Firms that inspect power lines, map land and patrol sites lose hours to swapping batteries. We sell to them from a catalogue and need a hydrogen fuel cell hexacopter: a six-rotor working drone that stays up well over an hour with a camera or scanner under its belly.

One person drives it to the site in a small van, unpacks it, makes it ready and changes the gas cylinder, all by hand and without tools. Nothing fitted by hand may go where it makes the aircraft unsafe. It must hold its heading in gusts. Leaked hydrogen must not collect inside, and gas from a safety relief must leave the aircraft with or without power. A switch on the aircraft must make it dead before anyone handles it.

Customers already exchange cylinders of one type: 10.8 l, 350 bar, 208 mm across, 475 mm long over the bosses, 4 kg, neck thread M18 x 1.5, with two M4 threads 28 mm apart in the far boss.

| Item | Target or limit |
|---|---|
| Volume | 100 a year |
| Payload | 3 kg, up to 250 mm high, on four M4 screws in a 70 mm square |
| Supply to payload | 48 V, 30 W throughout the flight |
| Flight time | 1.8 h without payload, 1.4 h with 3 kg |
| Take-off mass with payload | under 25 kg, the limit of its flight class |
| Greatest thrust | 1.6 times take-off weight |
| Reserve if the hydrogen supply fails | 3 minutes at full mass |
| Width over turning blades | 2.8 m |
| Main unit packed for the van | 1,100 x 900 x 750 mm |
| Landing | level at 1.5 m/s, full mass |
| Surroundings | outdoors, rain, -5 to 40 °C |

**Design reasoning**

**1. What 25 kg leaves for everything else**

I plan for 24.9 kg at take-off, so 21.9 kg without payload. Hover asks 24.9 x 9.81 / 6 = 41 N of each rotor. Each arm is designed for 75 N. Landing brings ½ x 24.9 x 1.5² = 28 J.

**2. Propellers that the hydrogen can turn**

- I choose 711 mm (28 inch) propellers on a 900 mm radius, with about 190 mm between neighbouring discs.
- Hover should take 9 A per motor: 6 x 9 x 48 = 2.59 kW.
- 22 inch propellers would need 711/559 times that, 3.3 kW.
- 32 inch ones save power, but with the same gap each arm grows 102 mm. That adds 0.12 kg of tube alone, and only 0.1 kg is left.
- The bought outrunners drive directly. They give 1.6 N m rated and 3 N m peak, against an estimated 1.3 N m in hover and 2.4 N m at 75 N. Two 6802 bearings carry each shaft. At 75 N a motor draws about 23 A, through a 30 A fuse and a 40 A controller.

**3. Holding the heading**

Upright rotors yaw the aircraft only by propeller drag, worth 1.3 N m / 41 N = 32 mm of lever. Canting each rotor 1° sideways adds 900 x sin 1° = 16 mm, if it leans to the side where both work together. The arms rise 7° and the motors lean 1° more; 8° inward costs 1% of the lift.

**4. Stacks for hover, batteries for gusts**

- Two 48 V, 29 A stacks give 2 x 48 x 29 x 0.98 = 2,728 W after their converters, and 2,648 W after four 20 W fans.
- Covering the 6.6 kW peak with stacks alone takes five, 5.1 kg more. Two 1.8 Ah batteries weigh 1.06 kg and add 120 A.
- They hold 2 x 44.4 x 1.8 = 160 Wh, or 3.7 minutes of hover.

**5. Cylinder on top, payload below**

Under the belly the cylinder would leave 339 - 208 = 131 mm for the payload. It therefore lies lengthwise above the frame, on four felt-padded chocks, with a stack on each side.

**6. A shallow box for six bending arms**

- At the outer rib an arm brings 75 N x 0.759 m = 57 N m. One 3.04 mm plate, 100 mm wide there, would see 370 MPa, past the 276 MPa yield of 6061-T6.
- Two 1.52 mm plates, 48.5 mm apart, carry it as 57 / 0.050 = 1.1 kN each. Two ribs and two bonded webs hold each stub.
- Stubs are 34.925 x 0.9 mm tube: 57,000 / 798 mm³ = 71 MPa. The rear ones have an 11 mm cable hole, with about 78 MPa on the net section beside it. Arm tubes of 0.7 mm see 58 MPa where they leave the plug.
- Carbon tube would be lighter. I keep aluminium because dowels and rivets bear directly in these thin walls.

**7. Arms that come off, and fit no socket of the wrong hand**

Arms folded down would hit the ground: 577 mm from joint to pod end, with the joint 419 mm up. So each arm pulls out. A 36 mm spigot takes the bending and an M48 x 1.5 collar draws its flange home by hand. The connector mates in the same stroke. A key stands 25° to one side for each sense of rotation, so in a socket of the other hand either the key or the connector's pins stop an arm. Arms of one hand are alike and may trade places. Red pods at the nose would then show a false heading, so all six are black; red film on both cheeks of the hull and a red nose plate mark the nose.

**8. A cylinder changed with one handle**

- A block in the nose tilts 15° to meet the regulator. A sprung manifold inside it presses on with 39 N.
- The user pushes the cylinder forward, lowers it, and lets its handle slip under a bar at the tail.
- The spring yields at 55 N. On 4.4 kg that is 1.3 g, less than a drifting landing brings, so a ball lock pin secures the handle.
- Two bent stays tie dock and bar to the frame.

**9. A nylon hull that may grow**

PA6 moves with damp and heat, so the hull carries no flight load. It is fixed at its middle and may grow 0.8%: 2.8 mm at the arm flares, which have 3 mm, and 3.5 mm at the nose, where guide pins slide 3.5 mm.

**10. Gas, air and leads**

- Gas at 0.8 bar passes a normally shut valve and two 6 mm hoses. Both reliefs share a braided hose to an outlet under the chin.
- Leaked gas leaves through 21 holes of 8 mm in the canopy's crown, past a rain-shedding mesh. Behind the crown they would lie about 25 mm lower, and gas would stay above them. A detector hangs in the crown.
- Air enters below, crosses the stacks and leaves at the sides through ducts, so it isn't drawn in again. At an estimated 0.11 m³/s it warms by about 20 K.
- Two 14 AWG leads and a signal pair run inside each arm.

**11. Legs that are springs**

Stiff legs that give 10 mm would stop the aircraft with 6.1 kN, or 25 g. Each pair of legs is instead one bow of 7075 tube, 19.05 x 2.4 mm, swivelling in two yokes. I estimate 320 MPa in a level landing: 320 x 466 mm³ / 263 mm = 570 N a leg, 9 g, with 31 mm of travel.

**12. Making 100 a year**

- Hull, pods: rotation moulded PA6, which gives large closed shells from one simple mould; openings are cut afterwards.
- Canopy: thermoformed PC, all sides leaning inward.
- Plates, yokes, gear ribs, tail bracket, stays: laser-cut aluminium, some bent.
- Sockets, plugs, collars, posts, pins: turned.
- Socket ribs, dock bracket, dock block, fixing bar: milled.
- Grilles, ducts, shrouds, tees, chocks, handle: printed PA12, as these shapes don't repay moulds.
- Tubes: sawn and drilled in jigs; legs bent.
- Rain caps: spun aluminium.
- Bought: motors, propellers, controllers, stacks, converters, batteries, cylinder, regulator, valves, fans, avionics, connectors, latches, seals, nose film.

**13. Assembly and service**

1. Put floor bushes and the lower frame into the hull; add gear ribs, yokes, bows and skids.
2. Slide the stubs in through the flares; bond and dowel them.
3. Fit boards and looms, then the upper plate with its chocks.
4. Screw in the stacks, complete with fans and ducts.
5. Fit dock, tail bracket, stays, louvres and nose film; leak test.
6. Strap in the batteries, dock the cylinder, screw on the catch bar, put in the lock pin, latch the canopy.
7. Build the arms on the bench, plug them in, check rotation, then fit propellers.

For a new cylinder: canopy off, vent hose and sensor lead off, lock pin out, push, lift, draw out.

**14. Check against the brief**

| Target | Verdict |
|---|---|
| Payload | met: 3 kg on the given screws; 339 mm under the plate, about 308 with the legs sprung in, for the 250 asked |
| Payload supply | just over 40 W left in hover; to be tested |
| Flight time | 0.26 kg of hydrogen holds 8.6 kWh; at 47% to the bus, which also feeds fans and avionics, that gives about 1.5 h loaded and 1.8 h empty, the latter without slack; to be tested |
| Mass | 24.9 kg estimated, only 0.1 kg under the limit; to be tested |
| Thrust | 6 x 75 x cos 8° = 446 N, 1.8 times weight; to be tested |
| Reserve | 3.7 minutes from full to flat batteries; to be tested. The 3 minutes take 130 of the 160 Wh, so how far gusts and climbs may drain them first is to be worked out |
| Blade width | met: 2.50 m of 2.8 m |
| Packed, arms off | met: 959 x 803 x 651 mm, within 1,100 x 900 x 750 |
| Landing | 320 MPa estimated against 503 yield; to be tested |
| Rain, -5 to 40 °C, gusts | to be tested |
| Work by hand | not yet met: on site no tools are needed if each cylinder already carries its regulator and handle, but screwing these on takes tools. Whether exchanged cylinders can come with both must be asked of the buyer; if not, a way to fit both safely without tools is to be worked out |
| No unsafe fit | met: the keys part the two senses of rotation, and arms of one hand are alike, so a swap changes nothing. How far off the hull's red nose is seen must be tested |
| Relief gas | not yet met: with the vent hose coupled the outlet needs no power, but relief from a full cylinder must not overload the 35 bar coupling. An orifice in the heat relief device must see to that, yet empty the cylinder fast enough in a fire; its size is to be worked out and tested |
| Leaked gas | to be tested: the canopy's inside is highest at 650 mm above the ground, and the vent holes through its flat top begin there, so no gas stays above them. Rain on the mesh must neither shut them nor come through. The holes lie ahead of the crown pad and the detector behind it, so a small leak at the regulator may leave unnoticed; whether the detector still warns must be tested too |
| Making it dead | not yet met: a button at the tail cuts off drives, payload and gas valve, but is reached between live rotors; stacks stay live up to their converters and on their fused sensing leads, batteries up to their main switches. How to discharge the stacks and guard these live leads is to be worked out |

Trade-offs I accept: a landing on one skid may reach 480 MPa, close to yield. Small batteries save mass but leave little time to land. This one I don't accept: the stop button sits between the rear rotors, so turning rotors must be stopped by remote. In series with each of its two poles, a latching radio switch with its own cell must cut and restore power from outside the blades, so that a fault in one leaves a battery and a stack to land on. The two must never trip together in flight; what keeps them from it is to be worked out and tested. They also eat into the last 0.1 kg. The model below still lacks these switches, a discharge for the stacks, guards for the live leads and the orifice in the heat relief device, and may not fly until it has them all.

design.py (build123d, millimetres) builds the pieces and their assembly, and ends with product, the parts list, where each made piece names the folder of its shop programs. Its other words: bodies: what moves as one, the first standing still; joins: how the copies of a body hold; joints: a tree, each at 0 in the pose drawn; stops: copies that meet at the end of a range; followers: pushed along until they touch; springs: their two ends; cables: drawn only; order: each copy with the way it comes from, and how far; show: about six seconds of the product at work; carries: the load of its use; yearly: how many are made in a year; spec: the ratings, loads, sizes and flows of such a product; drives: what moves each axis; tools: tool points with their payload; balances: it walks, flies, swims or balances. Part 1 of 4:

FILE: design.py
"""Hydrogen fuel cell hexacopter: six canted rotors on plug-in arms, a 10.8 l cylinder and two stacks under a latched canopy."""

import math
from functools import cache

from build123d import *


UP, DOWN = (Align.CENTER, Align.CENTER, Align.MIN), (Align.CENTER, Align.CENTER, Align.MAX)
CUT = Mode.SUBTRACT
SIDES = (1, -1)


def sin(degrees):
    return math.sin(math.radians(degrees))


def cos(degrees):
    return math.cos(math.radians(degrees))


def four(x, y):
    return [(a * x, b * y) for a in SIDES for b in SIDES]


# ---- Stock and threads
SHEET, PLATE = 1.52, 3.04
PITCH = {3: 0.5, 4: 0.7, 5: 0.8}
TAP_DRILL = {3: 2.5, 4: 3.3, 5: 4.2}
CLEAR = {3: 3.4, 4: 4.5}
PANEL_D, PANEL_PITCH = 12, 0.75  # stop button, payload socket and vent outlet: M12 x 0.75
CLINCH = {3: (4.2, 6.3, 1.5), 4: (5.4, 7.9, 2)}  # self-clinching nuts: shank, body, height
INSERT_D, INSERT_L = 4, 4  # M3 heat-set insert
RIVET_HOLE, DRILL_CONE = 3.1, 0.6  # a drill's point is 0.6 radii long
WASHER = {3: (7, 0.5), 4: (9, 0.8)}  # ISO 7089: diameter, thickness
WIDE_WASHER = (9, 0.8)  # ISO 7093 M3, on plastic
PRESS = 0.03  # a dowel's hole is reamed so much under size

# ---- Arms and rotors; places along an arm are measured on its axis from the centre line
AZIMUTHS = (240, 180, 120, 60, 0, 300)  # rotor 1 to 6, clockwise from the nose
SPINS = (1, -1, 1, -1, 1, -1)  # 1 is anticlockwise from above
PROP_TURNS = (81, 84, 97, 86, 91, 99)
MAST_ARMS = (2, 3)
ARM_Z, DIHEDRAL = 371, 7
MOTOR_AT, MOTOR_RISE, MOTOR_LEAN, MOTOR_CANT = 920, 51, 1, 1  # the lean adds to the dihedral
TUBE_D, TUBE_WALL, ARM_WALL, TUBE_SEAT = 34.925, 0.9, 0.7, 35.1
STUB_FROM, ARM_TO = 86, 828

# ---- Arm coupling, along z from its joint face
JOINT_AT = 396
SOCKET_L, SOCKET_D, SOCKET_TAIL_L, SOCKET_TAIL_D = 76, 44, 34, 38
GUIDE_LAND_D, GUIDE_LAND_L, FLARE_SEAL_AT, FLARE_SEAL_D, FLARE_SEAL_W = 40.6, 14, -52, 38.8, 2  # the hull's flare slides on this land, over an O-ring 37.5 x 1.5
SOCKET_BORE, SOCKET_DEPTH, SOCKET_LAND, SOCKET_LAND_D = 38, 38, 3, 33.2
THREAD_D, THREAD_PITCH, THREAD_L = 48, 1.5, 12  # M48 x 1.5
SEAL_BORE, SEAL_RECESS_D, SEAL_RECESS = 37.5, 42, 1.2  # O-ring 37.5 x 1.5: it stays on the plug, behind the key slot
SPIGOT_D, SPIGOT_L, PLUG_LIP = 37.94, 36, 2
FLANGE_D, FLANGE_T, SLEEVE_D, SLEEVE_TO = 45.8, 4, 41, 33
KEY_AT, KEY_D, KEY_L, KEY_SLOT_W, KEY_SLOT_L = 20, 3, 4, 3.2, 20  # the key takes hold before the contacts meet
KEY_TURN = 25  # to one side for each hand, so that an arm fits no socket of the other
PIN_HOLE, PIN_PLAY, PIN_SINK = 3.03, 3.1, 0.15  # bonded 3 mm dowels clock each glued seat
SOCKET_PIN_AT, SOCKET_PIN_L, SLEEVE_PIN_AT, CONNECTOR_PIN_AT, CONNECTOR_PIN_ROOM, RIB_PIN_L = -47, 8, 20, -25, 5.5, 14
DRAG_AT, DRAG_GROOVE_D, DRAG_GROOVE_W = 6.5, 39, 2  # O-ring 39 x 1.5: its drag locks the collar
COLLAR_D, COLLAR_FROM, COLLAR_TO, COLLAR_BORE, COLLAR_RELIEF = 55, -15, 9, 41.5, 3
CONTACTS = [(0, 6, 4), (0, -6, 4), (9, 2.5, 1.5), (9, -2.5, 1.5)]  # x, y, diameter: two for power, two for the signal
CONNECTOR_L, CONTACT_L, CONNECTOR_GAP, CONTACT_LEAD = 18, 10, 1, 0.6

# ---- Pod, from the motor's seat
POD_SIDE = [(48.6, 0), (49.4, -8), (51.6, -17), (52.7, -32), (53.2, -55), (52, -100)]  # radius, height; a soft shoulder runs round under the motor
POD_WALL, POD_DEPTH, POD_SLANT, POD_EDGE = 2.5, 75, 14, 4
POD_DECK_HOLE, POD_FLOOR_HOLE, NECK_BORE, NECK_DEPTH = 64, 72, 35.32, 90
NECK_SIDE, NECK_BLEND = [(30, 35), (23.6, 65), (20, 100), (19.1, 135), (18.8, 170)], 16  # radius, distance from the motor's axis
NECK_RIVET_AT, NECK_RIVET_R, NECK_RIVET_TURN, NECK_RIVET_GRIP = 125, 19.25, 40, 2.65  # under the neck
MOTOR_PLATE_D, MOTOR_PLATE_T, MOTOR_PLATE_RIVETS, MOTOR_SCREWS, MOTOR_PLATE_BORE = 90, 2.28, 78, 40, 26
PHASE_AT, PHASE_PITCH = 23, 5
COVER_D, COVER_T, COVER_SCREWS = 93, 0.91, 83
ESC_L, ESC_W, ESC_H, ESC_SCREWS = 64, 40, 13, 56
FIN_L, FIN_PITCH, FIN_COUNT, FIN_H = 44, 6.5, 5, 5

# ---- Motor, rain cap and propeller
BELL_D, BELL_FROM, BELL_TO, HUB_D, HUB_Z = 96, 2.5, 22, 36, 35
STATOR_D, STATOR_Z, STATOR_H, TEETH, MAGNETS = 85, 8, 10, 36, 42
BEARING_BORE, BEARING_D, BEARING_W, BEARING_Z = 15, 24, 5, (4, 19)  # 6802
CAP_D, CAP_T, CAP_FLAT_D, CAP_CONE, CAP_H, CAP_EDGE = 104, 0.46, 40, 9, 18, 4
PROP_D, PROP_HUB_H, PROP_BORE, PROP_SCREWS, CLAMP_D = 711, 13, 10, 23, 32
BLADE = [(10, 14, 14, 0, 11), (30, 15, 14, 10, 10), (52, 22, 20, 21, 7.5), (76, 31, 31, 25, 6.5), (110, 29, 37, 19, 5.5), (170, 25, 32, 12.5, 4.5),
         (240, 20, 24, 9, 3.5), (305, 15, 16, 7, 2.6), (343, 12, 11, 6, 2), (PROP_D / 2, 5, 10, 6, 1.4)]  # radius, ahead, behind, pitch angle, thickness

# The hull is a fairing and carries no flight load. It is moisture-conditioned before it is cut, is fixed to the frame at its middle only,
# and slides on sockets, floor bushes and guide pins: it may grow or shrink by 0.8%, which is twice what damp and heat do to it in service
FLOOR_Z, SEAM_Z, SEAM_GAP = 356, 534, 2
HULL_WALL, CANOPY_WALL = 1.6, 1
RIM_Z = SEAM_Z + SEAM_GAP
SEAM = [(38, -420, 12), (148, -138, 40), (281, -72, 18), (281, 122, 18), (144, 186, 40), (72, 312, 40)]  # right half from the nose: x, y, blend
HULL_RINGS = [  # each corner: x, y, z, blend
    [(36, -335, FLOOR_Z, 20), (88, -225, FLOOR_Z, 40), (190, -45, FLOOR_Z, 40), (190, 95, FLOOR_Z, 40), (105, 215, FLOOR_Z, 40), (50, 280, FLOOR_Z, 25)],
    [(54, -430, 385, 16), (123, -261, 381, 36), (286, -50, 386, 30), (286, 100, 386, 30), (122, 240, 388, 36), (62, 312, 386, 30)],
    [(62, -442, 410, 14), (136, -263, 407, 30), (299, -60, 410, 24), (299, 110, 410, 24), (132, 246, 410, 30), (72, 326, 410, 34)],
    [(58, -439, 430, 14), (131, -256, 428, 34), (294, -64, 426, 22), (294, 114, 426, 22), (130, 242, 428, 34), (72, 325, 430, 34)],
    [(55, -436, 444, 14), (133, -236, 444, 44), (286, -68, 440, 18), (286, 118, 440, 18), (129, 226, 444, 40), (73, 324, 444, 34)],
    [(x, y, SEAM_Z, blend) for x, y, blend in SEAM]]
HULL_BLENDS = [(0.15, 0.4), (0.4, 0.4), (0.4, 0.5), (0.5, 0.1)]  # share of the band below and above each ring that is rounded
CANOPY_RINGS = [
    [(x, y, RIM_Z, blend) for x, y, blend in SEAM],
    [(36, -408, 562, 24), (141, -122, 586, 60), (273, -58, 584, 28), (273, 112, 586, 28), (136, 176, 589, 50), (66, 307, 574, 46)],
    [(40, -310, 600, 30), (104, -112, 603, 60), (122, -45, 597, 30), (122, 95, 600, 30), (108, 152, 602, 50), (58, 252, 610, 46)],
    [(30, -190, 635, 25), (58, -90, 642, 40), (62, -35, 646, 25), (62, 78, 646, 25), (58, 128, 644, 30), (36, 192, 638, 34)],
    [(10, -85, 651, 9), (18, -50, 651, 15), (18, -15, 651, 15), (18, 60, 651, 15), (18, 90, 651, 15), (10, 120, 651, 9)],
    [(4, -35, 651, 3), (6, -20, 651, 5), (6, -5, 651, 5), (6, 45, 651, 5), (6, 65, 651, 5), (4, 80, 651, 3)]]
CANOPY_BLENDS = [(0.55, 0.25), (0.35, 0.5), (0.5, 0.5), (0.5, 1)]
FLARE_FROM, FLARE_R, FLARE_BORE, FLARE_STOCK = 240, 16, 41.275, 8  # the bore is a 1 5/8 inch drill's
FLARE_GAP = 3
FLARE_TO, FLARE_DEPTH, FLARE_DRILL = JOINT_AT - SOCKET_L + SOCKET_TAIL_L - FLARE_GAP, GUIDE_LAND_L, 46
FLARE_SINK = (FLARE_DRILL - SOCKET_D) / 2 * DRILL_CONE
LIP_IN, LIP_H, LIP_DRAFT, HATCH_IN = 9.5, 5, 1, 13.5
GASKET_IN, GASKET_W, GASKET_T = 0.3, 8.5, 3
RIM_W, RIM_T = 4.5, 2  # a strip widens the canopy's edge, which stays on the gasket and off the lip over 4 mm each way; the latches centre it
BLEED_Y, BLEED_D, BLEED_PITCH, BLEED_COUNT, MESH_LAP, MESH_T = -36, 8, 11, (3, 7), 6, 0.3  # leaked hydrogen leaves through the crown's flat top, ahead of its pad
GUTTER_Z, GUTTER_TOP, GUTTER_R, GUTTER_EDGE, GUTTER_ROOT = 345, 402, 22, 8, 2
GUTTERS = [(-226, 230, 136), (217, 190, 90)]  # y, width, length
INTAKES, INTAKE_R, INTAKE_COLLAR = [(200, 100), (164, 64)], 12, 5.5  # width and length in each gutter; the front one is twice as wide as the batteries over it
STACK_Y, FAN_Z = 25, 488
VENT_PITCH, VENT_W, VENT_H, VENT_R, VENT_DEPTH = 88, 68, 70, 11, 24
GRILLE_RIM, GRILLE_T, GRILLE_PLAY, GRILLE_WALL, SLAT_PITCH, SLAT_SPAN, SLAT_SLANT = 4, 1.5, 0.3, 1.2, 7, 24, 70  # the slats leave 80% open
LOUVRE_SLAT, INTAKE_SLAT, SLAT_PROUD = 10, 7, 1.3
SNAP_W, SNAP_L, SNAP_BARB = 16, 17, 0.7
LATCH_Y, LATCH_Z = -263, 520
LATCH_RIVETS, LATCH_REACH, CATCH_RIVETS = (-8, -22), 17, [(7, 5), (7, -5)]
NOSE_PLATE_W, NOSE_PLATE_H, NOSE_PLATE_Z, NOSE_SCREWS = 56, 22, 516, four(20, 6)
NOSE_FILM, NOSE_FILM_Y, NOSE_FILM_Z = (130, 70, 0.3), -349, 492  # red, on both cheeks: it shows the heading
BUTTON_Z, OUTLET_X, OUTLET_Z, OUTLET_L, PAYLOAD_SOCKET_Y, PAYLOAD_SOCKET_L = 462, 14, 368, 22, 92, 16
GUIDE_D, GUIDE_L, GUIDE_FLANGE_D, GUIDE_FLANGE_T, GUIDE_THREAD, GUIDE_BORE, GUIDE_FLOAT = 5, 13, 9, 1, 8, 5.2, 3.5  # pins on nose and tail slide in the brackets of the cylinder
GUIDE_GAP = GUIDE_FLANGE_T + GUIDE_FLOAT
MAST_AT, MAST_D, MAST_WALL, MAST_FOOT_D, MAST_SEAT, MAST_GRIP, MAST_CABLE_D = 311, 15.875, 0.7, 21, 28, 18, 7
SADDLE_FROM, SADDLE_L, SADDLE_T, SADDLE_EDGE, STUB_CABLE_D = -1, 26, 2, 8, 11
GNSS_Z, GNSS_W, GNSS_H, GNSS_GRIP, GNSS_NECK_D, GNSS_NECK_L = 566, 63, 18, 8, 20, 10

BUSH_D, BUSH_FLANGE_D, BUSH_H, BUSH_PLAY = 7, 17, 5, 0.2
FIXED_HOLE, FLOAT_HOLE, TONGUE_HOLE, TONGUE_WASHER = 7.2, 10.5, 12.5, (16, 1)
LOWER_Z = FLOOR_Z + BUSH_H
DECK_Z = LOWER_Z + SHEET
RIB_H, RIB_W, RIB_T, RIB_SCREWS, RIB_RADII = 48.5, 44.45, 6.35, 37, (92, 160)
UPPER_Z = DECK_Z + RIB_H
TOP_Z = UPPER_Z + SHEET
POST_D, POSTS = 7.938, [(s * 164, y) for s in SIDES for y in (-70, 120)]
RIB_SEAT, WEB_T, EDGE_BUSH_L = 35.3, 0.61, 4
LOWER_OUTLINE = [(32, -316), (44, -298), (44, -165), (62, -158), (110, -135), (172, -78), (172, 128), (131, 175), (114, 175), (104, 148), (56, 164), (56, 246)]
UPPER_OUTLINE = [(44, -124), (56, -160), (110, -132), (131, -117), (131, -92), (198, -92), (198, -24), (171, -24), (171, 24), (198, 24), (198, 142),
                 (131, 142), (131, 173), (116, 173), (116, 144), (56, 160), (44, 124)]
LOWER_WINDOWS = [(0, PAYLOAD_SOCKET_Y, 24), (0, -88, 28), (-148, 108, 26), (148, 110, 20), (-99, 104, 24), (99, 104, 24)]  # x, y, diameter
LOWER_SLOTS = [(0, -221, 56, 104), (0, 154, 70, 26)] + [(s * 28, 0, 40, 84) for s in SIDES]  # x, y, width, length; the tail is closed, and keeps spray off the control board
BOX_WINDOW = (52, 28, 10)  # under each stub, between its ribs
UPPER_WINDOWS = [(s * x, y, diameter) for s in SIDES for x, y, diameter in ((158, -44, 32), (116, -44, 28), (128, 76, 66))]
BOARD_HATCH = 136  # the power board lifts out through it
FIXED_POINT, TONGUE_SCREWS = (0, 0), [(s * 24, -307) for s in SIDES]
DAMPERS, DAMPER_D, DAMPER_H = four(87, 50), 15, 15
PAYLOAD_W, PAYLOAD_L, PAYLOAD_SCREWS = 194, 120, four(35, 35)

SKID_X, SKID_D, SKID_WALL, SKID_FROM, FERRULE_Y, SKID_TO = 386, 12.7, 0.9, -436, -162, 515
TEE_D, TEE_L, TEE_SOCKET_D, TEE_H, TEE_Y = 17.5, 36, 24, 34, (-124, 180)
SKID_Z, TEE_SCREW_Z = TEE_D / 2, 19
FERRULE_D, FERRULE_L = 15.5, 24
LEG_D, LEG_WALL, LEG_LEAN, LEG_FROM, LEG_KNEE, LEG_R, LEG_SWEEP = 19.05, 2.4, 6, 9, 22, 330, 62
# Two legs are one bow, which swivels on a cross bolt in each of two yokes and so springs over its whole length; the skids damp it as they scrub outward.
# Landing 24.9 kg at 1.5 m/s, against a yield of 503 MPa: 320 level, 360 with the throttle cut, 370 with a drag of half the load, 480 on one skid at the worst roll angle
BOW_Z, YOKE_X, YOKE_T, YOKE_W, YOKE_LUG, YOKE_SCREWS, YOKE_BELOW, YOKE_PLAY, YOKE_BOLT = 342, 123, 9.53, 30, 5, 41, 8, 0.25, 5.1
GEAR_RIB_W, GEAR_RIB_HOLE, GEAR_RIB_THREAD = 50, 38, 10  # over each yoke a rib leads the twist of a landing with drift, 85 N m at most, into both plates
LEG_H = (BOW_Z - SKID_Z) / cos(LEG_LEAN)
LEG_TOP_R = (LEG_H - LEG_KNEE - LEG_R * sin(LEG_SWEEP)) / (1 - sin(LEG_SWEEP))
BOW_STRAIGHT = 2 * (SKID_X - LEG_R * (1 - cos(LEG_SWEEP)) - LEG_TOP_R * cos(LEG_SWEEP))
YOKES = [(x * YOKE_X, y + s * LEG_H * sin(LEG_LEAN)) for y, s in zip(TEE_Y, SIDES) for x in SIDES]
YOKE_HOLES = [(x, y + s * YOKE_SCREWS / 2) for x, y in YOKES for s in SIDES]
FLOOR_NUTS = [FIXED_POINT] + DAMPERS + TONGUE_SCREWS
BUSHES = FLOOR_NUTS + YOKE_HOLES

# ---- Power pack
TANK_Z, TANK_D, TANK_WALL, TANK_DOME, TANK_FROM, TANK_TO = 519, 208, 8, 85, -145, 130
BOSS_D, BOSS_L, NECK_THREAD, GUARD_T, GUARD_FROM = 44, 15, 18, 4, 20  # neck M18 x 1.5
NECK_SEAL_D, NECK_SEAL_H = 23.4, 1.55  # O-ring 18 x 2
TANK_FRONT, TANK_REAR = TANK_FROM - TANK_DOME - BOSS_L, TANK_TO + TANK_DOME + BOSS_L
HANDLE_W, HANDLE_L, HANDLE_BAR, HANDLE_T, HANDLE_NOSE, HANDLE_FOOT, HANDLE_SCREWS = 96, 41, 9, 12, 8, 5, 28
CATCH_Y = TANK_REAR + HANDLE_L + HANDLE_NOSE
BAR_W, BAR_L, BAR_H, BAR_POST, BAR_FOOT, BAR_SCREWS = 50, 19, 26, 22, 6, 36
BAR_LIP, BAR_LEAD, BAR_PLAY = 6, 8, 1.5
BAR_Z = TANK_Z - HANDLE_T / 2 - 2
TAIL_DROP, TAIL_SCREW_Z, TAIL_BEND_R, TAIL_SLOT, TAIL_EYE = 26, 492.5, 4.5, 12, 5.3
LOCK_Y, LOCK_D, LOCK_GRIP, LOCK_EYE, LOCK_TONGUE = CATCH_Y - 12, 5, 20, 5.6, 14  # a ball lock pin ties the handle to the tail bracket
CROWN_PAD_Y, CROWN_PAD_W, CROWN_PAD_L, CROWN_PAD_H, CROWN_PAD_Z = 50, 20, 80, 30, 620.5
STAY_W, STAY_FOOT, STAY_END, STAY_STRAIGHT, STAY_R = 10, 10, 5, 6, 3  # two stays tie dock and fixing bar to the frame, and alone set their distance
STAY_X, STAY_Y = RIB_RADII[1] * cos(60) + RIB_SCREWS / 2 * sin(60), RIB_RADII[1] * sin(60) - RIB_SCREWS / 2 * cos(60)
CHOCK_Y, CHOCK_W, CHOCK_ANGLE, CHOCK_FROM, CHOCK_TO, CHOCK_SCREWS = 108, 16, 38, 50, 84, (60, 76)
PAD_L, PAD_T = 28, 2
STACK_X, STACK_W, STACK_L, STACK_H, END_PLATE = 164, 72, 200, 128, 10
STACK_FEET, SHROUD_SCREWS = four(24, 107), four(95, 58)
INLET_Z, PURGE_Z, STACK_PLUG_Z, STACK_PLUG_L = 30, -48, -48, 9
SHROUD_DEPTH, SHROUD_W, SHROUD_H, SHROUD_T, SHROUD_FLANGE, SHROUD_HOLE, VENT_HOSE_Z = 24, 191, 98, 1.2, 2.5, 3.8, -18
FAN_S, FAN_T, FAN_SCREWS, FAN_BORE, FAN_HUB, FAN_PITCH, FAN_BLADES = 92, 25, 82.5, 88.2, 37, 94, 7
FAN_INSERTS = [(s * FAN_PITCH / 2 + d * FAN_SCREWS / 2, d * FAN_SCREWS / 2) for s in SIDES for d in SIDES]
DUCT_T, DUCT_FUNNEL, DUCT_L, DUCT_PLAY, DUCT_DROP = 1.2, 7.5, 17, 1, 1.1
CONVERTER_X, CONVERTER_Y, CONVERTER_L, CONVERTER_W, CONVERTER_H, CONVERTER_FOOT, CONVERTER_SCREWS = 120, -44, 52, 37, 16, 2.5, (-12, 4)
BATTERY_X, BATTERY_Y, BATTERY_W, BATTERY_L, BATTERY_H = 26, -221, 42, 124, 46
SWITCH_X, SWITCH_Y, SWITCH = 17, -128, (28, 40, 12)
MONITOR_Y, MONITOR = -13, (24, 14, 9)
TRAY_T, TRAY_H, TRAY_SCREWS, STRAP_W = 1.5, 12, (-59, 59), 20

# ---- Cylinder dock, from its pivot
DOCK_Y, DOCK_TILT, DOCK_STROKE, DOCK_RESERVE, DOCK_PIN, DOCK_PIN_L = -392, 15, 11, 5, 5, 45
BRACKET_W, BRACKET_GAP, BRACKET_TOP, BRACKET_BOTTOM, BRACKET_TO, BRACKET_CORNER = 47, 34.4, 11, -17, 8, 5
BLOCK_W, BLOCK_H, BLOCK_FROM, BLOCK_TO, BLOCK_BORE, BLOCK_FLOOR, BLOCK_CHAMFER = 34, 32, -12, 62, 24, 6, 3.5
BRACKET_STOP = (BLOCK_FROM - BRACKET_TOP * sin(DOCK_TILT)) / cos(DOCK_TILT)
STAY_SCREW_X, STAY_SCREW_Y = 11, -23.5
LIFT_Z, LIFT_POCKET, LIFT_FROM, LIFT_TO, LIFT_D, LIFT_WIRE, LIFT_COILS, LIFT_FREE = -10, 7.5, -19, -2, 6.8, 1, 10, 25.5
PUSH_D, PUSH_WIRE, PUSH_COILS, PUSH_FREE = 20, 1.8, 5.5, 44  # 39 N on the latch, 55 N to free it
MANIFOLD_D, MANIFOLD_FROM, MANIFOLD_L, MANIFOLD_FLAT = 23.8, 36, 49, 10.5
GAS_SOCKET_D, GAS_SOCKET_L, GAS_ROOM_D, GAS_ROOM_L, GAS_SPIGOT_L = 12, 20, 8, 35, 16
PUSHER_L, POPPET_LIFT = 35, 2
STOP_AT, STOP_SLOT, PORT_AT, PORT_SLOT = 9, 6, 20, 11
REGULATOR_L = TANK_FRONT - DOCK_Y - MANIFOLD_FROM - MANIFOLD_L
VALVE_PORT_Z, VALVE_PORT_X = -20, 26

# ---- Boards and avionics
BOARD_T, STANDOFF_H = 1.6, 8
BOARD_Z = LOWER_Z + STANDOFF_H
POWER_FLATS, POWER_SCREWS, OUTPUT_R, SIGNAL_OFFSET, XT60_PITCH = 128, four(56, 32), 58, 14, 7.2
POWER_PLUGS = {"battery": (10, -40), "stack": (40, -20), "flight": (36, 26), "control": (7, 52), "sense": (-7, 52), "avionics": (22, 25), "payload": (3, 62)}
CONTROL_Y, CONTROL_W, CONTROL_L, CONTROL_SCREWS = 207, 112, 72, four(50, 31)
CONTROL_PLUGS = {"supply": (8, -29), "sense": (-10, -29), "flight": (28, -29), "gas": (-30, -29), "stack": (50, 0), "detector": (-22, 30), "cylinder": (0, 30), "converter": (22, 30)}
AVIONICS_R, AVIONICS_AZ, AVIONICS_L, AVIONICS_W, AVIONICS_PAD, FLIGHT_H, RADIO_H = 138, 30, 52, 44, 4, 22, 14
DETECTOR, DETECTOR_Z = (20, 30, 12), 632
SENSOR_PLUG_D, SENSOR_PLUG_H, SENSOR_SOCKET_H = 10, 9, 6
NIPPLE_HEX, NIPPLE_L, COUPLING_L = 5, 12, 24
SUPPLY_X, SUPPLY_Y, SUPPLY = 10, 122, (16, 30, 9)
ANTENNA, ANTENNA_Z, ANTENNA_YS = (16, 60, 1.5), 492, (-325, 250)
STATIC_R, STATIC_D = 182, 3


# ======== Places

def arm_frame(k):
    """x runs out along arm k."""
    return Pos(0, 0, ARM_Z) * Rot(0, 0, AZIMUTHS[k]) * Rot(0, -DIHEDRAL, 0)


def along_arm(k, at):
    """z runs out along arm k, x points down."""
    return arm_frame(k) * Pos(at, 0, 0) * Rot(0, 90, 0)


POD_ON_ARM = Pos(MOTOR_AT, 0, 0) * Rot(0, -MOTOR_LEAN, 0) * Pos(0, 0, MOTOR_RISE)
POD_BOTTOM = Pos(0, 0, -POD_DEPTH) * Rot(0, -POD_SLANT, 0)


def canted_arm(k):
    return arm_frame(k) * Rot(SPINS[k] * MOTOR_CANT, 0, 0)


def motor_frame(k):
    return canted_arm(k) * POD_ON_ARM


def mast_frame(k):
    """Upright, on the axis of arm k."""
    return Location(along_arm(k, MAST_AT).position) * Rot(0, 0, AZIMUTHS[k])


def facet(rings, band, a, b):
    """The flat side between two rings, from corner a to corner b; a negative corner ~k is corner k on the left."""
    corner = lambda ring, k: Vector(*ring[k][:3]) if k >= 0 else Vector(-ring[~k][0], *ring[~k][1:3])
    p, q, top = corner(rings[band], a), corner(rings[band], b), corner(rings[band + 1], a)
    level = Vector(q.X - p.X, q.Y - p.Y).normalized()
    return Plane(p, x_dir=level, z_dir=level.cross(top - p))


def on_facet(plane, z, x=None, y=None):
    """A frame on a facet at height z and at x or y: x level, y uphill, z outward."""
    p = plane.origin + plane.y_dir * ((z - plane.origin.Z) / plane.y_dir.Z)
    p += plane.x_dir * ((x - p.X) / plane.x_dir.X if y is None else (y - p.Y) / plane.x_dir.Y)
    return Plane(p, x_dir=plane.x_dir, z_dir=plane.z_dir).location


NOSE, TAIL = facet(HULL_RINGS, 4, ~0, 0), facet(HULL_RINGS, 4, 5, ~5)
CHEEKS = [facet(HULL_RINGS, 4, 0, 1), facet(HULL_RINGS, 4, ~1, ~0)]
FLANKS = [facet(HULL_RINGS, 4, 2, 3), facet(HULL_RINGS, 4, ~3, ~2)]
NOSE_PLATE = on_facet(NOSE, NOSE_PLATE_Z, x=0)
NOSE_FILMS = [on_facet(cheek, NOSE_FILM_Z, y=NOSE_FILM_Y) for cheek in CHEEKS]
TAIL_SCREWS = [on_facet(TAIL, TAIL_SCREW_Z, x=s * BAR_SCREWS / 2) for s in SIDES]
BUTTON = on_facet(TAIL, BUTTON_Z, x=0)
OUTLET = on_facet(facet(HULL_RINGS, 0, ~0, 0), OUTLET_Z, x=OUTLET_X)  # under the chin, pointing down and away from the intake
PAYLOAD_SOCKET = Pos(0, PAYLOAD_SOCKET_Y, FLOOR_Z) * Rot(180, 0, 0)
LATCHES = [place * Rot(0, 0, 90) for place in (*(on_facet(cheek, LATCH_Z, y=LATCH_Y) for cheek in CHEEKS), on_facet(TAIL, LATCH_Z, x=0))]
CANOPY_SIDES = [facet(CANOPY_RINGS, 0, 0, 1), facet(CANOPY_RINGS, 0, ~1, ~0), facet(CANOPY_RINGS, 0, 5, ~5)]
CATCHES = [on_facet(side, hook.Z, **({"y": hook.Y} if abs(hook.X) > 1 else {"x": 0})) * Rot(0, 0, 90)
           for side, hook in zip(CANOPY_SIDES, [(latch * Pos(LATCH_REACH, 0, 0)).position for latch in LATCHES])]
VENTS = [on_facet(flank, FAN_Z, y=STACK_Y + s * VENT_PITCH / 2) for flank in FLANKS for s in SIDES]
DOCK = Pos(0, DOCK_Y, TANK_Z)
AFT = Rot(-90, 0, 0)  # z points to the tail, y down
MANIFOLD = DOCK * Pos(0, MANIFOLD_FROM, 0) * AFT
VALVE = DOCK * Pos(0, MANIFOLD_FROM + PORT_AT, -MANIFOLD_FLAT)
STACKS = [Pos(s * STACK_X, STACK_Y, FAN_Z) for s in SIDES]
SHROUDS = [Plane((s * (STACK_X + STACK_W / 2), STACK_Y, FAN_Z), x_dir=(0, s, 0), z_dir=(s, 0, 0)).location for s in SIDES]
FANS = [shroud * Pos(s * FAN_PITCH / 2, 0, SHROUD_DEPTH) for shroud in SHROUDS for s in SIDES]
CHOCKS = [Pos(0, y * CHOCK_Y, TOP_Z) * Rot(0, 0, turn) for turn in (0, 180) for y in SIDES]
PAD_ON_CHOCK = Pos(0, 0, TANK_Z - TOP_Z) * Rot(0, -CHOCK_ANGLE, 0) * Pos(0, 0, -TANK_D / 2 - PAD_T)
AVIONICS = [Rot(0, 0, az) * Pos(AVIONICS_R, 0, DECK_Z) for az in (AVIONICS_AZ, 180 - AVIONICS_AZ)]
CONVERTERS = [Pos(s * CONVERTER_X, CONVERTER_Y, DECK_Z) * Rot(0, 0, 90 - 90 * s) for s in SIDES]
CONVERTER_HOLES = [(s * (CONVERTER_X + x), CONVERTER_Y) for s in SIDES for x in CONVERTER_SCREWS]
RIB_HOLES = [(r * cos(az) - s * RIB_SCREWS / 2 * sin(az), r * sin(az) + s * RIB_SCREWS / 2 * cos(az)) for az in AZIMUTHS for r in RIB_RADII for s in SIDES]
STANDOFFS = POWER_SCREWS + [(x, CONTROL_Y + y) for x, y in CONTROL_SCREWS]
STATIC_PORT = (STATIC_R * cos(AVIONICS_AZ), STATIC_R * sin(AVIONICS_AZ))  # the barometer breathes outside, not in the fans' suction
ANTENNAS = [on_facet(side, ANTENNA_Z, y=y) * Pos(0, 0, -HULL_WALL) * Rot(0, 180, 0) for side, y in zip((CHEEKS[1], facet(HULL_RINGS, 4, ~5, ~4)), ANTENNA_YS)]
FLIP = Rot(180, 0, 0)


def radial(radius, turn, z):
    """On a cylinder about z, turned from x; its own z points outward."""
    return Rot(0, 0, turn) * Pos(radius, 0, z) * Rot(0, 90, 0)


def circle_of(diameter, count=4, start=45):
    return [(diameter / 2 * cos(start + 360 * k / count), diameter / 2 * sin(start + 360 * k / count)) for k in range(count)]


# ======== Surfaces of hull and canopy

def ring_net(corners):
    """Control points of a closed outline: straight sides, and a conic blend at each corner."""
    ring = [(Vector(x, y, z), blend) for x, y, z, blend in corners]
    ring += [(Vector(-p.X, p.Y, p.Z), blend) for p, blend in reversed(ring)]
    toward = lambda a, b: a[0] + (b[0] - a[0]) * min(a[1] / (b[0] - a[0]).length, 0.9 * a[1] / (a[1] + b[1]))
    net = []
    for before, corner, after in zip(ring[-1:] + ring, ring, ring[1:] + ring[:1]):
        net += [toward(corner, before), corner[0], toward(corner, after), (toward(corner, after) + toward(after, corner)) / 2]
    return net


def skin_net(rings, blends):
    """Control points of the surface through the rings, rounded at each inner ring."""
    rows = [ring_net(ring) for ring in rings]
    mix = lambda a, b, share: [p + (q - p) * share for p, q in zip(a, b)]
    band = lambda a, b: [mix(a, b, 0.5), b] if (b[0] - a[0]).length > 1e-6 else []
    net = [rows[0]]
    for k, (below, above) in enumerate(blends, 1):
        net += band(net[-1], mix(rows[k], rows[k - 1], below)) + [rows[k], mix(rows[k], rows[k + 1], above)]
    return net + band(net[-1], rows[-1])


def inset(net, wall, bottom, top):
    """The net one wall further in; its first and last ring stay level, and rise by bottom and top."""
    moved = []
    for i, row in enumerate(net):
        moved.append([])
        near = net[max(i - 1, 0):i + 2]
        rise = {0: bottom, len(net) - 1: top}.get(i)
        for j, p in enumerate(row):
            round_way = ((p - row[j - 1]).normalized() + (row[(j + 1) % len(row)] - p).normalized()) / 2
            up_way = ((near[1][j] - near[0][j]).normalized() + (near[-1][j] - near[-2][j]).normalized()) / 2
            normal, depth = up_way.cross(round_way).normalized(), wall / round_way.length / up_way.length
            level = Vector(normal.X, normal.Y)
            if rise is None:
                moved[-1].append(p + normal * depth)
            else:
                moved[-1].append(p + Vector(0, 0, rise) + level * ((depth - normal.Z * rise) / level.length ** 2 if level.length > 0.1 else 0))
    return moved


def skin(net):
    """The solid inside a net, closed flat below and above."""
    spans = lambda row: [(row + row[:1])[j:j + 3] for j in range(0, len(row), 2)]
    sides = [Face.make_bezier_surface(list(patch)) for i in range(0, len(net) - 1, 2) for patch in zip(*map(spans, net[i:i + 3]))]
    ends = [Face(Wire([Edge.make_bezier(*span) for span in spans(row)])) for row in (net[0], net[-1])]
    return Solid(Shell(sides + ends))


def mirrored(half):
    return half + [(-x, *rest) for x, *rest in reversed(half)]


@cache
def seam_outline(inward):
    """The seam seen from above, set in by so much."""
    corners = mirrored(SEAM)
    with BuildSketch() as outline:
        Polygon(*[(x, y) for x, y, _ in corners], align=None)
        for a, (x, y, blend), b in zip(corners[-1:] + corners, corners, corners[1:] + corners[:1]):
            turn = Vector(x - a[0], y - a[1]).get_angle(Vector(b[0] - x, b[1] - y))
            fillet(outline.vertices().sort_by_distance((x, y))[0], round(blend / math.tan(math.radians(turn / 2))))
        offset(amount=-inward)
    return outline.sketch


@cache
def hull_body(wall=0):
    """The closed moulding, or with a wall the room in it."""
    net = skin_net(HULL_RINGS, HULL_BLENDS)
    with BuildPart() as body:
        add(skin(inset(net, wall, wall, -1.35 * wall) if wall else net))
        for k in range(6):
            with Locations(along_arm(k, FLARE_FROM) * Rot(0, 0, 180)):
                Cylinder(SOCKET_D / 2 - wall, FLARE_TO + FLARE_STOCK - FLARE_FROM - wall, align=UP)
            fillet(body.edges(Select.NEW), FLARE_R + wall * 0.75)
        for y, width, length in GUTTERS:
            add(gutter_body(y, width, length, wall))
            fillet(body.edges(Select.NEW), GUTTER_ROOT + wall)
        ledge = [(1.3 * wall, -1.35 * wall), (2.1 * wall, -1.15 * wall), (LIP_IN, -wall)] if wall else []  # the wall grows in the ledge's corner, and thins round the lip's root
        for inward, rise in ledge + [(LIP_IN + 0.9 * wall, -0.4 * wall), (LIP_IN + LIP_DRAFT + wall, LIP_H - wall)]:  # the lip inside the gasket
            with BuildSketch(Plane.XY.offset(SEAM_Z + rise)):
                add(seam_outline(inward))
        loft(ruled=True)
    return body.part


def gutter_body(y, width, length, wall):
    with BuildPart() as gutter:
        with BuildSketch(Plane.XY.offset(GUTTER_Z + wall)):
            with Locations((0, y)):
                RectangleRounded(width - 2 * wall, length - 2 * wall, GUTTER_R - wall)
        extrude(amount=GUTTER_TOP - GUTTER_Z - 2 * wall, taper=-2)
        fillet(gutter.edges().group_by(Axis.Z)[0], GUTTER_EDGE - wall)
    return gutter.part


def hull_holes():
    """Each drilled hole of the hull: its place on the outside with z outward, and its diameter."""
    return ([(Pos(x, y, FLOOR_Z) * FLIP, diameter) for places, diameter in (([FIXED_POINT], FIXED_HOLE), (DAMPERS + YOKE_HOLES, FLOAT_HOLE), (TONGUE_SCREWS, TONGUE_HOLE)) for x, y in places]
            + [(latch * Pos(x, 0), RIVET_HOLE) for latch in LATCHES for x in LATCH_RIVETS]
            + [(place, CLEAR[3]) for place in [NOSE_PLATE * Pos(*p) for p in NOSE_SCREWS] + TAIL_SCREWS]
            + [(place, PANEL_D + 0.2) for place in (BUTTON, OUTLET, PAYLOAD_SOCKET)] + [(Pos(*STATIC_PORT, FLOOR_Z) * FLIP, STATIC_D + 0.1)]
            + [(mast_frame(k) * Pos(0, 0, SOCKET_D / 2), MAST_CABLE_D) for k in MAST_ARMS])


def make_hull():
    with BuildPart() as hull:
        add(hull_body())
        add(hull_body(HULL_WALL), mode=CUT)
        with BuildSketch(Plane.XY.offset(SEAM_Z)):  # hatch
            add(seam_outline(HATCH_IN))
        extrude(amount=2 * LIP_H, mode=CUT)
        with BuildSketch(Plane.XY.offset(GUTTER_Z)):  # air intakes
            for (y, _, _), intake in zip(GUTTERS, INTAKES):
                with Locations((0, y)):
                    RectangleRounded(*intake, INTAKE_R)
        extrude(amount=2 * HULL_WALL, both=True, mode=CUT)
        with BuildSketch(*[Plane(vent.position, x_dir=(0, 1, 0), z_dir=(1, 0, 0)) for vent in VENTS]):  # air outlets
            RectangleRounded(VENT_W, VENT_H, VENT_R)
        extrude(amount=8, both=True, mode=CUT)
        with Locations(*[along_arm(k, FLARE_TO) for k in range(6)]):  # the flares are opened and bored for the sockets
            add(turned([(0, 2 * FLARE_STOCK), (FLARE_DRILL / 2, 2 * FLARE_STOCK), (FLARE_DRILL / 2, FLARE_SINK), (FLARE_BORE / 2, (FLARE_BORE - SOCKET_D) / 2 * DRILL_CONE),
                        (FLARE_BORE / 2, -FLARE_DEPTH), (0, -FLARE_DEPTH - FLARE_BORE / 2 * DRILL_CONE)]), mode=CUT)
        holes = hull_holes()
        for diameter in sorted({d for _, d in holes}):
            with Locations(*[place for place, d in holes if d == diameter]):
                Cylinder(diameter / 2, 10, mode=CUT)
    return hull.part


def canopy_room(below):
    return skin(inset(skin_net(CANOPY_RINGS, CANOPY_BLENDS), CANOPY_WALL, -below, -CANOPY_WALL))


CANOPY_HOLES = [catch * Pos(*p) for catch in CATCHES for p in CATCH_RIVETS]


@cache
def canopy_body():
    return skin(skin_net(CANOPY_RINGS, CANOPY_BLENDS))


def bleed_holes():
    """Square to the canopy's crown."""
    tops = [max(canopy_body().find_intersection_points(Axis(spot.position + Vector(0, BLEED_Y), (0, 0, 1))), key=lambda hit: hit[0].Z)
            for spot in GridLocations(BLEED_PITCH, BLEED_PITCH, *BLEED_COUNT).local_locations]
    return [Plane(top, z_dir=normal).location for top, normal in tops]


def make_canopy():
    bleeds = bleed_holes()
    with BuildPart() as canopy:
        add(canopy_body())
        add(canopy_room(1), mode=CUT)
        for places, diameter in ((CANOPY_HOLES, RIVET_HOLE), (bleeds, BLEED_D)):
            with Locations(*places):
                Cylinder(diameter / 2, 8, mode=CUT)
    return canopy.part


def make_vent_mesh():
    """Stuck behind the holes: it passes gas and sheds rain."""
    room, below = canopy_room(1), Pos(0, 0, -MESH_T) * canopy_room(1)
    with BuildPart() as mesh:
        with BuildSketch(Plane.XY.offset(TANK_Z + TANK_D / 3)):
            with Locations((0, BLEED_Y)):
                RectangleRounded(*[(count - 1) * BLEED_PITCH + BLEED_D + 2 * MESH_LAP for count in BLEED_COUNT], MESH_LAP)
        extrude(amount=TANK_D / 2)
        add(room, mode=Mode.INTERSECT)
        add(below, mode=CUT)
    return mesh.part


def make_rim_strip():
    with BuildPart() as strip:
        with BuildSketch():
            add(seam_outline(CANOPY_WALL))
            add(seam_outline(CANOPY_WALL + RIM_W), mode=CUT)
        extrude(amount=RIM_T)
    return strip.part


def make_crown_pad():
    """Presses the cylinder into its chocks; on one that isn't seated it keeps the canopy from shutting."""
    with BuildPart() as pad:
        Box(CROWN_PAD_W, CROWN_PAD_L, CROWN_PAD_H)
    return pad.part


def make_gasket():
    with BuildPart() as gasket:
        with BuildSketch():
            add(seam_outline(GASKET_IN))
            add(seam_outline(GASKET_IN + GASKET_W), mode=CUT)
        extrude(amount=GASKET_T)
    return gasket.part


def grille(width, height, radius, depth, slat, slant):
    """A rim on z = 0 with a collar into the wall, and slanted slats across, tied by ribs."""
    width, height, radius = width - 2 * GRILLE_PLAY, height - 2 * GRILLE_PLAY, radius - GRILLE_PLAY
    with BuildPart() as slats:
        with BuildSketch(Plane.YZ):
            with Locations((0, SLAT_PROUD - slat * sin(SLAT_SLANT) / 2)), GridLocations(SLAT_PITCH, 0, int(height / SLAT_PITCH) - 1, 1):
                Rectangle(slat, 1, rotation=slant)
        extrude(amount=(width - GRILLE_WALL) / 2, both=True)
        with BuildSketch():
            RectangleRounded(width - GRILLE_WALL, height - GRILLE_WALL, radius - GRILLE_WALL / 2)
        extrude(amount=depth, both=True, mode=Mode.INTERSECT)
    with BuildPart() as frame:
        with BuildSketch():
            RectangleRounded(width + 2 * GRILLE_RIM, height + 2 * GRILLE_RIM, radius + GRILLE_RIM)
        extrude(amount=GRILLE_T)
        chamfer(frame.edges().group_by(Axis.Z)[-1], 0.6)
        with BuildSketch():
            RectangleRounded(width, height, radius)
        extrude(amount=-depth)
        with BuildSketch():
            RectangleRounded(width - 2 * GRILLE_WALL, height - 2 * GRILLE_WALL, radius - GRILLE_WALL)
        extrude(amount=depth, both=True, mode=CUT)
        add(slats.part)
        with GridLocations(SLAT_SPAN, 0, int(width / SLAT_SPAN), 1):
            Box(GRILLE_WALL, height - GRILLE_WALL, slat - 2, align=DOWN)
    return frame.part


def make_louvre():
    """Two tongues snap behind the hull's wall; it is prised off to free the duct."""
    edge, tip = VENT_H / 2 - GRILLE_PLAY, VENT_H / 2 + SNAP_BARB
    with BuildPart() as louvre:
        add(grille(VENT_W, VENT_H, VENT_R, VENT_DEPTH, LOUVRE_SLAT, -SLAT_SLANT))
        for s in SIDES:
            with BuildSketch(Plane.XZ.offset(-s * (edge - GRILLE_WALL / 2))):
                with Locations((0, -SNAP_L)):
                    Rectangle(SNAP_W + 2, SNAP_L - 0.8, align=(Align.CENTER, Align.MIN))
                    Rectangle(SNAP_W, SNAP_L - 1.8, align=(Align.CENTER, Align.MIN), mode=CUT)
            extrude(amount=GRILLE_WALL, both=True, mode=CUT)
            with BuildSketch(Plane.YZ):
                Polygon(*[(s * y, -HULL_WALL - z) for y, z in ((edge, 0), (tip, 0.6), (tip, 1.2), (edge, 7))], align=None)
            extrude(amount=SNAP_W / 2, both=True)
    return louvre.part


def intake_grille(width, length):
    """Its collar stands inside the gutter, which drains through four notches"""
    with BuildPart() as intake:
        add(grille(width, length, INTAKE_R, INTAKE_COLLAR, INTAKE_SLAT, SLAT_SLANT))
        with Locations(*[(x, y, -HULL_WALL) for x, y in four(width / 4, length / 2)]):
            Box(4, 4, INTAKE_COLLAR, align=DOWN, mode=CUT)
    return intake.part


def make_intake_grille():
    return intake_grille(*INTAKES[0])


def make_tail_grille():
    return intake_grille(*INTAKES[1])


GUIDE_OUTSIDE = [(GUIDE_D / 2 - 0.5, GUIDE_L), (GUIDE_D / 2, GUIDE_L - 0.5), (GUIDE_D / 2, GUIDE_FLANGE_T), (GUIDE_FLANGE_D / 2, GUIDE_FLANGE_T), (GUIDE_FLANGE_D / 2, 0)]


def make_guide_pin():
    """z = 0 lies on the hull's wall, to which a screw from outside clamps it"""
    with BuildPart() as pin:
        add(turned([(0, GUIDE_L)] + GUIDE_OUTSIDE + [(0, 0)]))
        tapped([FLIP], 3, GUIDE_THREAD)
    return pin.part


def make_nose_film():
    with BuildPart() as film:
        with BuildSketch():
            RectangleRounded(*NOSE_FILM[:2], 8)
        extrude(amount=NOSE_FILM[2])
    return film.part


def make_nose_plate():
    with BuildPart() as plate:
        with BuildSketch():
            RectangleRounded(NOSE_PLATE_W, NOSE_PLATE_H, 4)
            with Locations(*NOSE_SCREWS):
                Circle(CLEAR[3] / 2, mode=CUT)
        extrude(amount=SHEET)
    return plate.part


# ======== Frame

def tapped(places, size, depth):
    """Cuts blind threads down from the places, with the tap drill's run-out."""
    with Locations(*places):
        Cylinder(size / 2, depth, align=DOWN, mode=CUT)
        Cylinder(TAP_DRILL[size] / 2, depth + 3 * PITCH[size], align=DOWN, mode=CUT)


def holes(places, diameter):
    with Locations(*places):
        Circle(diameter / 2, mode=CUT)


def make_lower_plate():
    with BuildPart() as plate:
        with BuildSketch() as outline:
            Polygon(*mirrored(LOWER_OUTLINE), align=None)
            fillet(outline.vertices(), 6)
            for x, y, diameter in LOWER_WINDOWS:
                holes([(x, y)], diameter)
            for x, y, width, length in LOWER_SLOTS:
                with Locations((x, y)):
                    RectangleRounded(width, length, 10, mode=CUT)
            with PolarLocations(sum(RIB_RADII) / 2, 6):
                RectangleRounded(*BOX_WINDOW, mode=CUT)
            holes(RIB_HOLES + POSTS, CLEAR[3])
            holes(YOKE_HOLES, CLEAR[4])
            holes(FLOOR_NUTS, CLINCH[4][0])
            holes([STATIC_PORT], 3 * STATIC_D)  # the hose stands clear of its edge
            holes(STANDOFFS + CONVERTER_HOLES + [(0, BATTERY_Y + y) for y in TRAY_SCREWS], CLINCH[3][0])
        extrude(amount=SHEET)
    return plate.part


def make_upper_plate():
    with BuildPart() as plate:
        with BuildSketch() as outline:
            Polygon(*mirrored(UPPER_OUTLINE), align=None)
            RegularPolygon(BOARD_HATCH / 2, 6, major_radius=False, rotation=30, mode=CUT)
            fillet(outline.vertices(), 5)
            for x, y, diameter in UPPER_WINDOWS:
                holes([(x, y)], diameter)
            with PolarLocations(sum(RIB_RADII) / 2, 2):
                RectangleRounded(*BOX_WINDOW, mode=CUT)
            holes(RIB_HOLES + POSTS + YOKE_HOLES + [p for x in CHOCK_SCREWS for p in four(x, CHOCK_Y)], CLEAR[3])
            holes([(s * STACK_X + x, STACK_Y + y) for s in SIDES for x, y in STACK_FEET], CLINCH[4][0])
        extrude(amount=SHEET)
    return plate.part


RIB_THREAD = 8
RIB_TAPS = [Pos(0, s * RIB_SCREWS / 2, z) * turn for z, turn in ((RIB_H, Rot()), (0, FLIP)) for s in SIDES]


def rib_bore_z(radius):
    return ARM_Z + radius * sin(DIHEDRAL) / cos(DIHEDRAL) - DECK_Z


def socket_rib(radius):
    with BuildPart() as rib:
        Box(RIB_T, RIB_W, RIB_H, align=UP)
        with Locations(Pos(0, 0, rib_bore_z(radius)) * Rot(0, 90 - DIHEDRAL, 0)):
            Cylinder(RIB_SEAT / 2, 3 * RIB_T, mode=CUT)
        tapped(RIB_TAPS, 3, RIB_THREAD)
    return rib.part


def make_inner_rib():
    """Its dowel clocks the stub and sets its depth."""
    with BuildPart() as rib:
        add(socket_rib(RIB_RADII[0]))
        with Locations((0, 0, RIB_H)):
            Cylinder(PIN_HOLE / 2, RIB_PIN_L, align=DOWN, mode=CUT)
    return rib.part


def make_outer_rib():
    return socket_rib(RIB_RADII[1])


def make_shear_web():
    with BuildPart() as web:
        with BuildSketch():
            RectangleRounded(RIB_RADII[1] - RIB_RADII[0] + RIB_T, RIB_H - 1, 2)
            with GridLocations(29, 0, 2, 1):
                Circle(12, mode=CUT)
        extrude(amount=WEB_T)
    return web.part

def make_frame_post():
    with BuildPart() as post:
        Cylinder(POST_D / 2, RIB_H, align=UP)
        chamfer(post.edges().filter_by(GeomType.CIRCLE), 0.4)
        tapped([Pos(0, 0, RIB_H), FLIP], 3, RIB_THREAD)
    return post.part


BUSH_OUTSIDE = [(BUSH_D / 2 - 0.3, 0), (BUSH_D / 2, 0.3), (BUSH_D / 2, HULL_WALL + BUSH_PLAY), (BUSH_FLANGE_D / 2, HULL_WALL + BUSH_PLAY), (BUSH_FLANGE_D / 2, BUSH_H)]


def make_floor_bush():
    """Its bolt clamps metal, and the hull's floor slides under its flange. Only the middle one is bonded."""
    return turned([(CLEAR[4] / 2, 0)] + BUSH_OUTSIDE + [(CLEAR[4] / 2, BUSH_H)])


def make_payload_plate():
    with BuildPart() as plate:
        with BuildSketch():
            RectangleRounded(PAYLOAD_W, PAYLOAD_L, 10)
            holes(DAMPERS, CLEAR[4])
            holes(PAYLOAD_SCREWS, CLINCH[4][0])  # 4 x M4 on a 70 mm square
            holes([(0, 0)], 64)
            with GridLocations(132, 0, 2, 1):
                SlotOverall(78, 34, rotation=90, mode=CUT)
        extrude(amount=SHEET)
    return plate.part


# ======== Arms

def tube(diameter, wall, length):
    with BuildPart() as piece:
        with BuildSketch():
            Circle(diameter / 2)
            Circle(diameter / 2 - wall, mode=CUT)
        extrude(amount=length)
    return piece.part


def turned(profile):
    """A piece about z from its half section (radius, z)."""
    with BuildPart() as piece:
        with BuildSketch(Plane.XZ):
            Polygon(*profile, align=None)
        revolve(axis=Axis.Z)
    return piece.part


STUB_L = JOINT_AT - SOCKET_DEPTH - SOCKET_LAND - STUB_FROM
ARM_FROM = JOINT_AT - SPIGOT_L + PLUG_LIP
STUB_CABLE_HOLE = Pos(-TUBE_D / 2, 0, MAST_AT + 2 - STUB_FROM) * Rot(0, -90, 0)


SOCKET_PIN = radial(GUIDE_LAND_D / 2, 0, SOCKET_PIN_AT)
CONNECTOR_PIN = radial(SPIGOT_D / 2, 180, CONNECTOR_PIN_AT)
RIB_PIN = Rot(0, 0, AZIMUTHS[0]) * Pos(RIB_RADII[0], 0, UPPER_Z)
STUB_HOLES = [radial(TUBE_D / 2, 0, JOINT_AT + SOCKET_PIN_AT - STUB_FROM),
              along_arm(0, STUB_FROM).inverse() * RIB_PIN * Pos(0, 0, rib_bore_z(RIB_RADII[0]) + TUBE_D / 2 / cos(DIHEDRAL) - RIB_H)]
NECK_RIVETS = [Pos(MOTOR_AT - NECK_RIVET_AT, 0, 0) * Rot(180 + s * NECK_RIVET_TURN, 0, 0) * Pos(0, 0, NECK_RIVET_R) for s in SIDES]
ARM_HOLES = ([(radial(TUBE_D / 2, 0, JOINT_AT + SLEEVE_PIN_AT - ARM_FROM), PIN_PLAY), (radial(TUBE_D / 2, 180, JOINT_AT + CONNECTOR_PIN_AT - ARM_FROM), CONNECTOR_PIN_ROOM)]
             + [(radial(TUBE_D / 2, s * NECK_RIVET_TURN, MOTOR_AT - NECK_RIVET_AT - ARM_FROM), RIVET_HOLE) for s in SIDES])


def make_arm_stub():
    with BuildPart() as stub:
        add(tube(TUBE_D, TUBE_WALL, STUB_L))
        with Locations(*STUB_HOLES):
            Cylinder(PIN_PLAY / 2, 4, mode=CUT)
    return stub.part


def make_rear_stub():
    with BuildPart() as stub:
        add(make_arm_stub())
        with Locations(STUB_CABLE_HOLE):
            Cylinder(STUB_CABLE_D / 2, 8, mode=CUT)
    return stub.part


def make_arm_tube():
    with BuildPart() as arm:
        add(tube(TUBE_D, ARM_WALL, ARM_TO - ARM_FROM))
        for place, diameter in ARM_HOLES:
            with Locations(place):
                Cylinder(diameter / 2, 4, mode=CUT)
    return arm.part


def make_edge_bush():
    """Keeps the leads off the stub's sawn end."""
    bore, seat = TUBE_D / 2 - TUBE_WALL - 1, TUBE_D / 2 - TUBE_WALL + 0.2
    return turned([(bore, EDGE_BUSH_L), (seat, EDGE_BUSH_L), (seat, 0), (TUBE_D / 2, 0), (TUBE_D / 2, -1.5), (bore + 1, -1.5), (bore, -0.5)])


SOCKET_OUTSIDE = [(THREAD_D / 2 - 1.2, 0), (THREAD_D / 2, -1.2), (THREAD_D / 2, 2 - THREAD_L), (SOCKET_D / 2, -THREAD_L), (SOCKET_D / 2, SOCKET_TAIL_L - SOCKET_L),
                  (GUIDE_LAND_D / 2, SOCKET_TAIL_L - SOCKET_L), (GUIDE_LAND_D / 2, SOCKET_TAIL_L - SOCKET_L - GUIDE_LAND_L),
                  (SOCKET_TAIL_D / 2, SOCKET_TAIL_L - SOCKET_L - GUIDE_LAND_L - 2), (SOCKET_TAIL_D / 2, 0.4 - SOCKET_L), (SOCKET_TAIL_D / 2 - 0.4, -SOCKET_L)]
SOCKET_INSIDE = [(SEAL_RECESS_D / 2 + 0.2, 0), (SEAL_RECESS_D / 2, -0.2), (SEAL_RECESS_D / 2, -SEAL_RECESS), (SOCKET_BORE / 2 + 0.3, -SEAL_RECESS), (SOCKET_BORE / 2, -SEAL_RECESS - 0.8),
                 (SOCKET_BORE / 2, -SOCKET_DEPTH), (SOCKET_LAND_D / 2, -SOCKET_DEPTH), (SOCKET_LAND_D / 2, -SOCKET_DEPTH - SOCKET_LAND),
                 (TUBE_SEAT / 2, -SOCKET_DEPTH - SOCKET_LAND), (TUBE_SEAT / 2, 0.6 - SOCKET_L), (TUBE_SEAT / 2 + 0.6, -SOCKET_L)]


def key(spin):
    return radial(SOCKET_D / 2, spin * KEY_TURN, -KEY_AT)


def arm_socket(spin):
    with BuildPart() as socket:
        add(turned(SOCKET_OUTSIDE + SOCKET_INSIDE[::-1]))
        with Locations((0, 0, FLARE_SEAL_AT - FLARE_SEAL_W / 2)):
            add(tube(SOCKET_D, (SOCKET_D - FLARE_SEAL_D) / 2, FLARE_SEAL_W), mode=CUT)
        for place, diameter in ((key(spin), KEY_D - PRESS), (SOCKET_PIN, PIN_HOLE)):
            with Locations(place):
                Cylinder(diameter / 2, 12, mode=CUT)
    return socket.part


def make_ccw_arm_socket():
    return arm_socket(1)


def make_cw_arm_socket():
    return arm_socket(-1)


PLUG_OUTSIDE = [(SLEEVE_D / 2 - 0.8, SLEEVE_TO), (SLEEVE_D / 2, SLEEVE_TO - 0.8), (SLEEVE_D / 2, FLANGE_T), (FLANGE_D / 2, FLANGE_T), (FLANGE_D / 2, 0),
                (SPIGOT_D / 2, 0), (SPIGOT_D / 2, 1.5 - SPIGOT_L), (SPIGOT_D / 2 - 0.7, -SPIGOT_L)]
PLUG_INSIDE = [(TUBE_SEAT / 2 + 0.6, SLEEVE_TO), (TUBE_SEAT / 2, SLEEVE_TO - 0.6), (TUBE_SEAT / 2, PLUG_LIP - SPIGOT_L), (SOCKET_LAND_D / 2, PLUG_LIP - SPIGOT_L), (SOCKET_LAND_D / 2, -SPIGOT_L)]


def sleeve_pin(spin):
    """This dowel holds the tube, and the pod on it, at the rotor's cant."""
    return radial(SLEEVE_D / 2, spin * MOTOR_CANT, SLEEVE_PIN_AT)


def arm_plug(spin):
    with BuildPart() as plug:
        add(turned(PLUG_OUTSIDE + PLUG_INSIDE[::-1]))
        with Locations((0, 0, DRAG_AT - DRAG_GROOVE_W / 2)):
            add(tube(FLANGE_D, (FLANGE_D - DRAG_GROOVE_D) / 2, DRAG_GROOVE_W), mode=CUT)
        with BuildSketch(Plane(Rot(0, 0, spin * KEY_TURN) * Plane.YZ.location).offset(SOCKET_LAND_D / 2 - 1)):  # key slot
            with Locations((0, -SPIGOT_L)):
                SlotOverall(2 * KEY_SLOT_L, KEY_SLOT_W, rotation=90)
        extrude(amount=5, mode=CUT)
        with Locations(sleeve_pin(spin), CONNECTOR_PIN):
            Cylinder(PIN_HOLE / 2, 8, mode=CUT)
    return plug.part


def make_ccw_arm_plug():
    return arm_plug(1)


def make_cw_arm_plug():
    return arm_plug(-1)


COLLAR_OUTSIDE = [(COLLAR_D / 2 - 3, COLLAR_TO), (COLLAR_D / 2, COLLAR_TO - 3), (COLLAR_D / 2, COLLAR_FROM + 1.5), (COLLAR_D / 2 - 1.5, COLLAR_FROM)]
COLLAR_INSIDE = [(COLLAR_BORE / 2, COLLAR_TO), (COLLAR_BORE / 2, FLANGE_T + 0.5), (COLLAR_BORE / 2 + 0.5, FLANGE_T), (THREAD_D / 2 + 0.2, FLANGE_T), (THREAD_D / 2 + 0.2, FLANGE_T - COLLAR_RELIEF),
                 (THREAD_D / 2, FLANGE_T - COLLAR_RELIEF), (THREAD_D / 2, COLLAR_FROM + 0.4), (THREAD_D / 2 + 0.4, COLLAR_FROM)]


def make_collar():
    return turned(COLLAR_OUTSIDE + COLLAR_INSIDE[::-1])


def make_stub_connector():
    """z = 0 is the mating face. The sprung contacts float 0.5 each way, behind a funnel."""
    with BuildPart() as socket:
        Cylinder(TUBE_D / 2 - TUBE_WALL - 0.05, CONNECTOR_L, align=DOWN)
        for x, y, diameter in CONTACTS:
            with Locations((x, y)):
                Cylinder(diameter / 2 + 0.02, CONTACT_L + 1, align=DOWN, mode=CUT)
                Cone(diameter / 2 + 0.02, diameter / 2 + CONTACT_LEAD, 2 * CONTACT_LEAD, align=DOWN, mode=CUT)
        with Locations(Pos(0, 0, JOINT_AT - ARM_FROM + CONNECTOR_GAP) * SOCKET_PIN):
            Cylinder(PIN_HOLE / 2, SOCKET_PIN_L + PIN_SINK, align=DOWN, mode=CUT)
    return socket.part


def make_arm_connector():
    with BuildPart() as plug:
        Cylinder(TUBE_D / 2 - ARM_WALL - 0.05, CONNECTOR_L, align=UP)
        for x, y, diameter in CONTACTS:
            with Locations((x, y)):
                Cylinder(diameter / 2, CONTACT_L, align=DOWN)
        chamfer(plug.edges().group_by(Axis.Z)[0], 0.4)
        with Locations(Pos(0, 0, JOINT_AT - ARM_FROM) * CONNECTOR_PIN):
            Cylinder(PIN_HOLE / 2, KEY_L + PIN_SINK, align=DOWN, mode=CUT)
    return plug.part
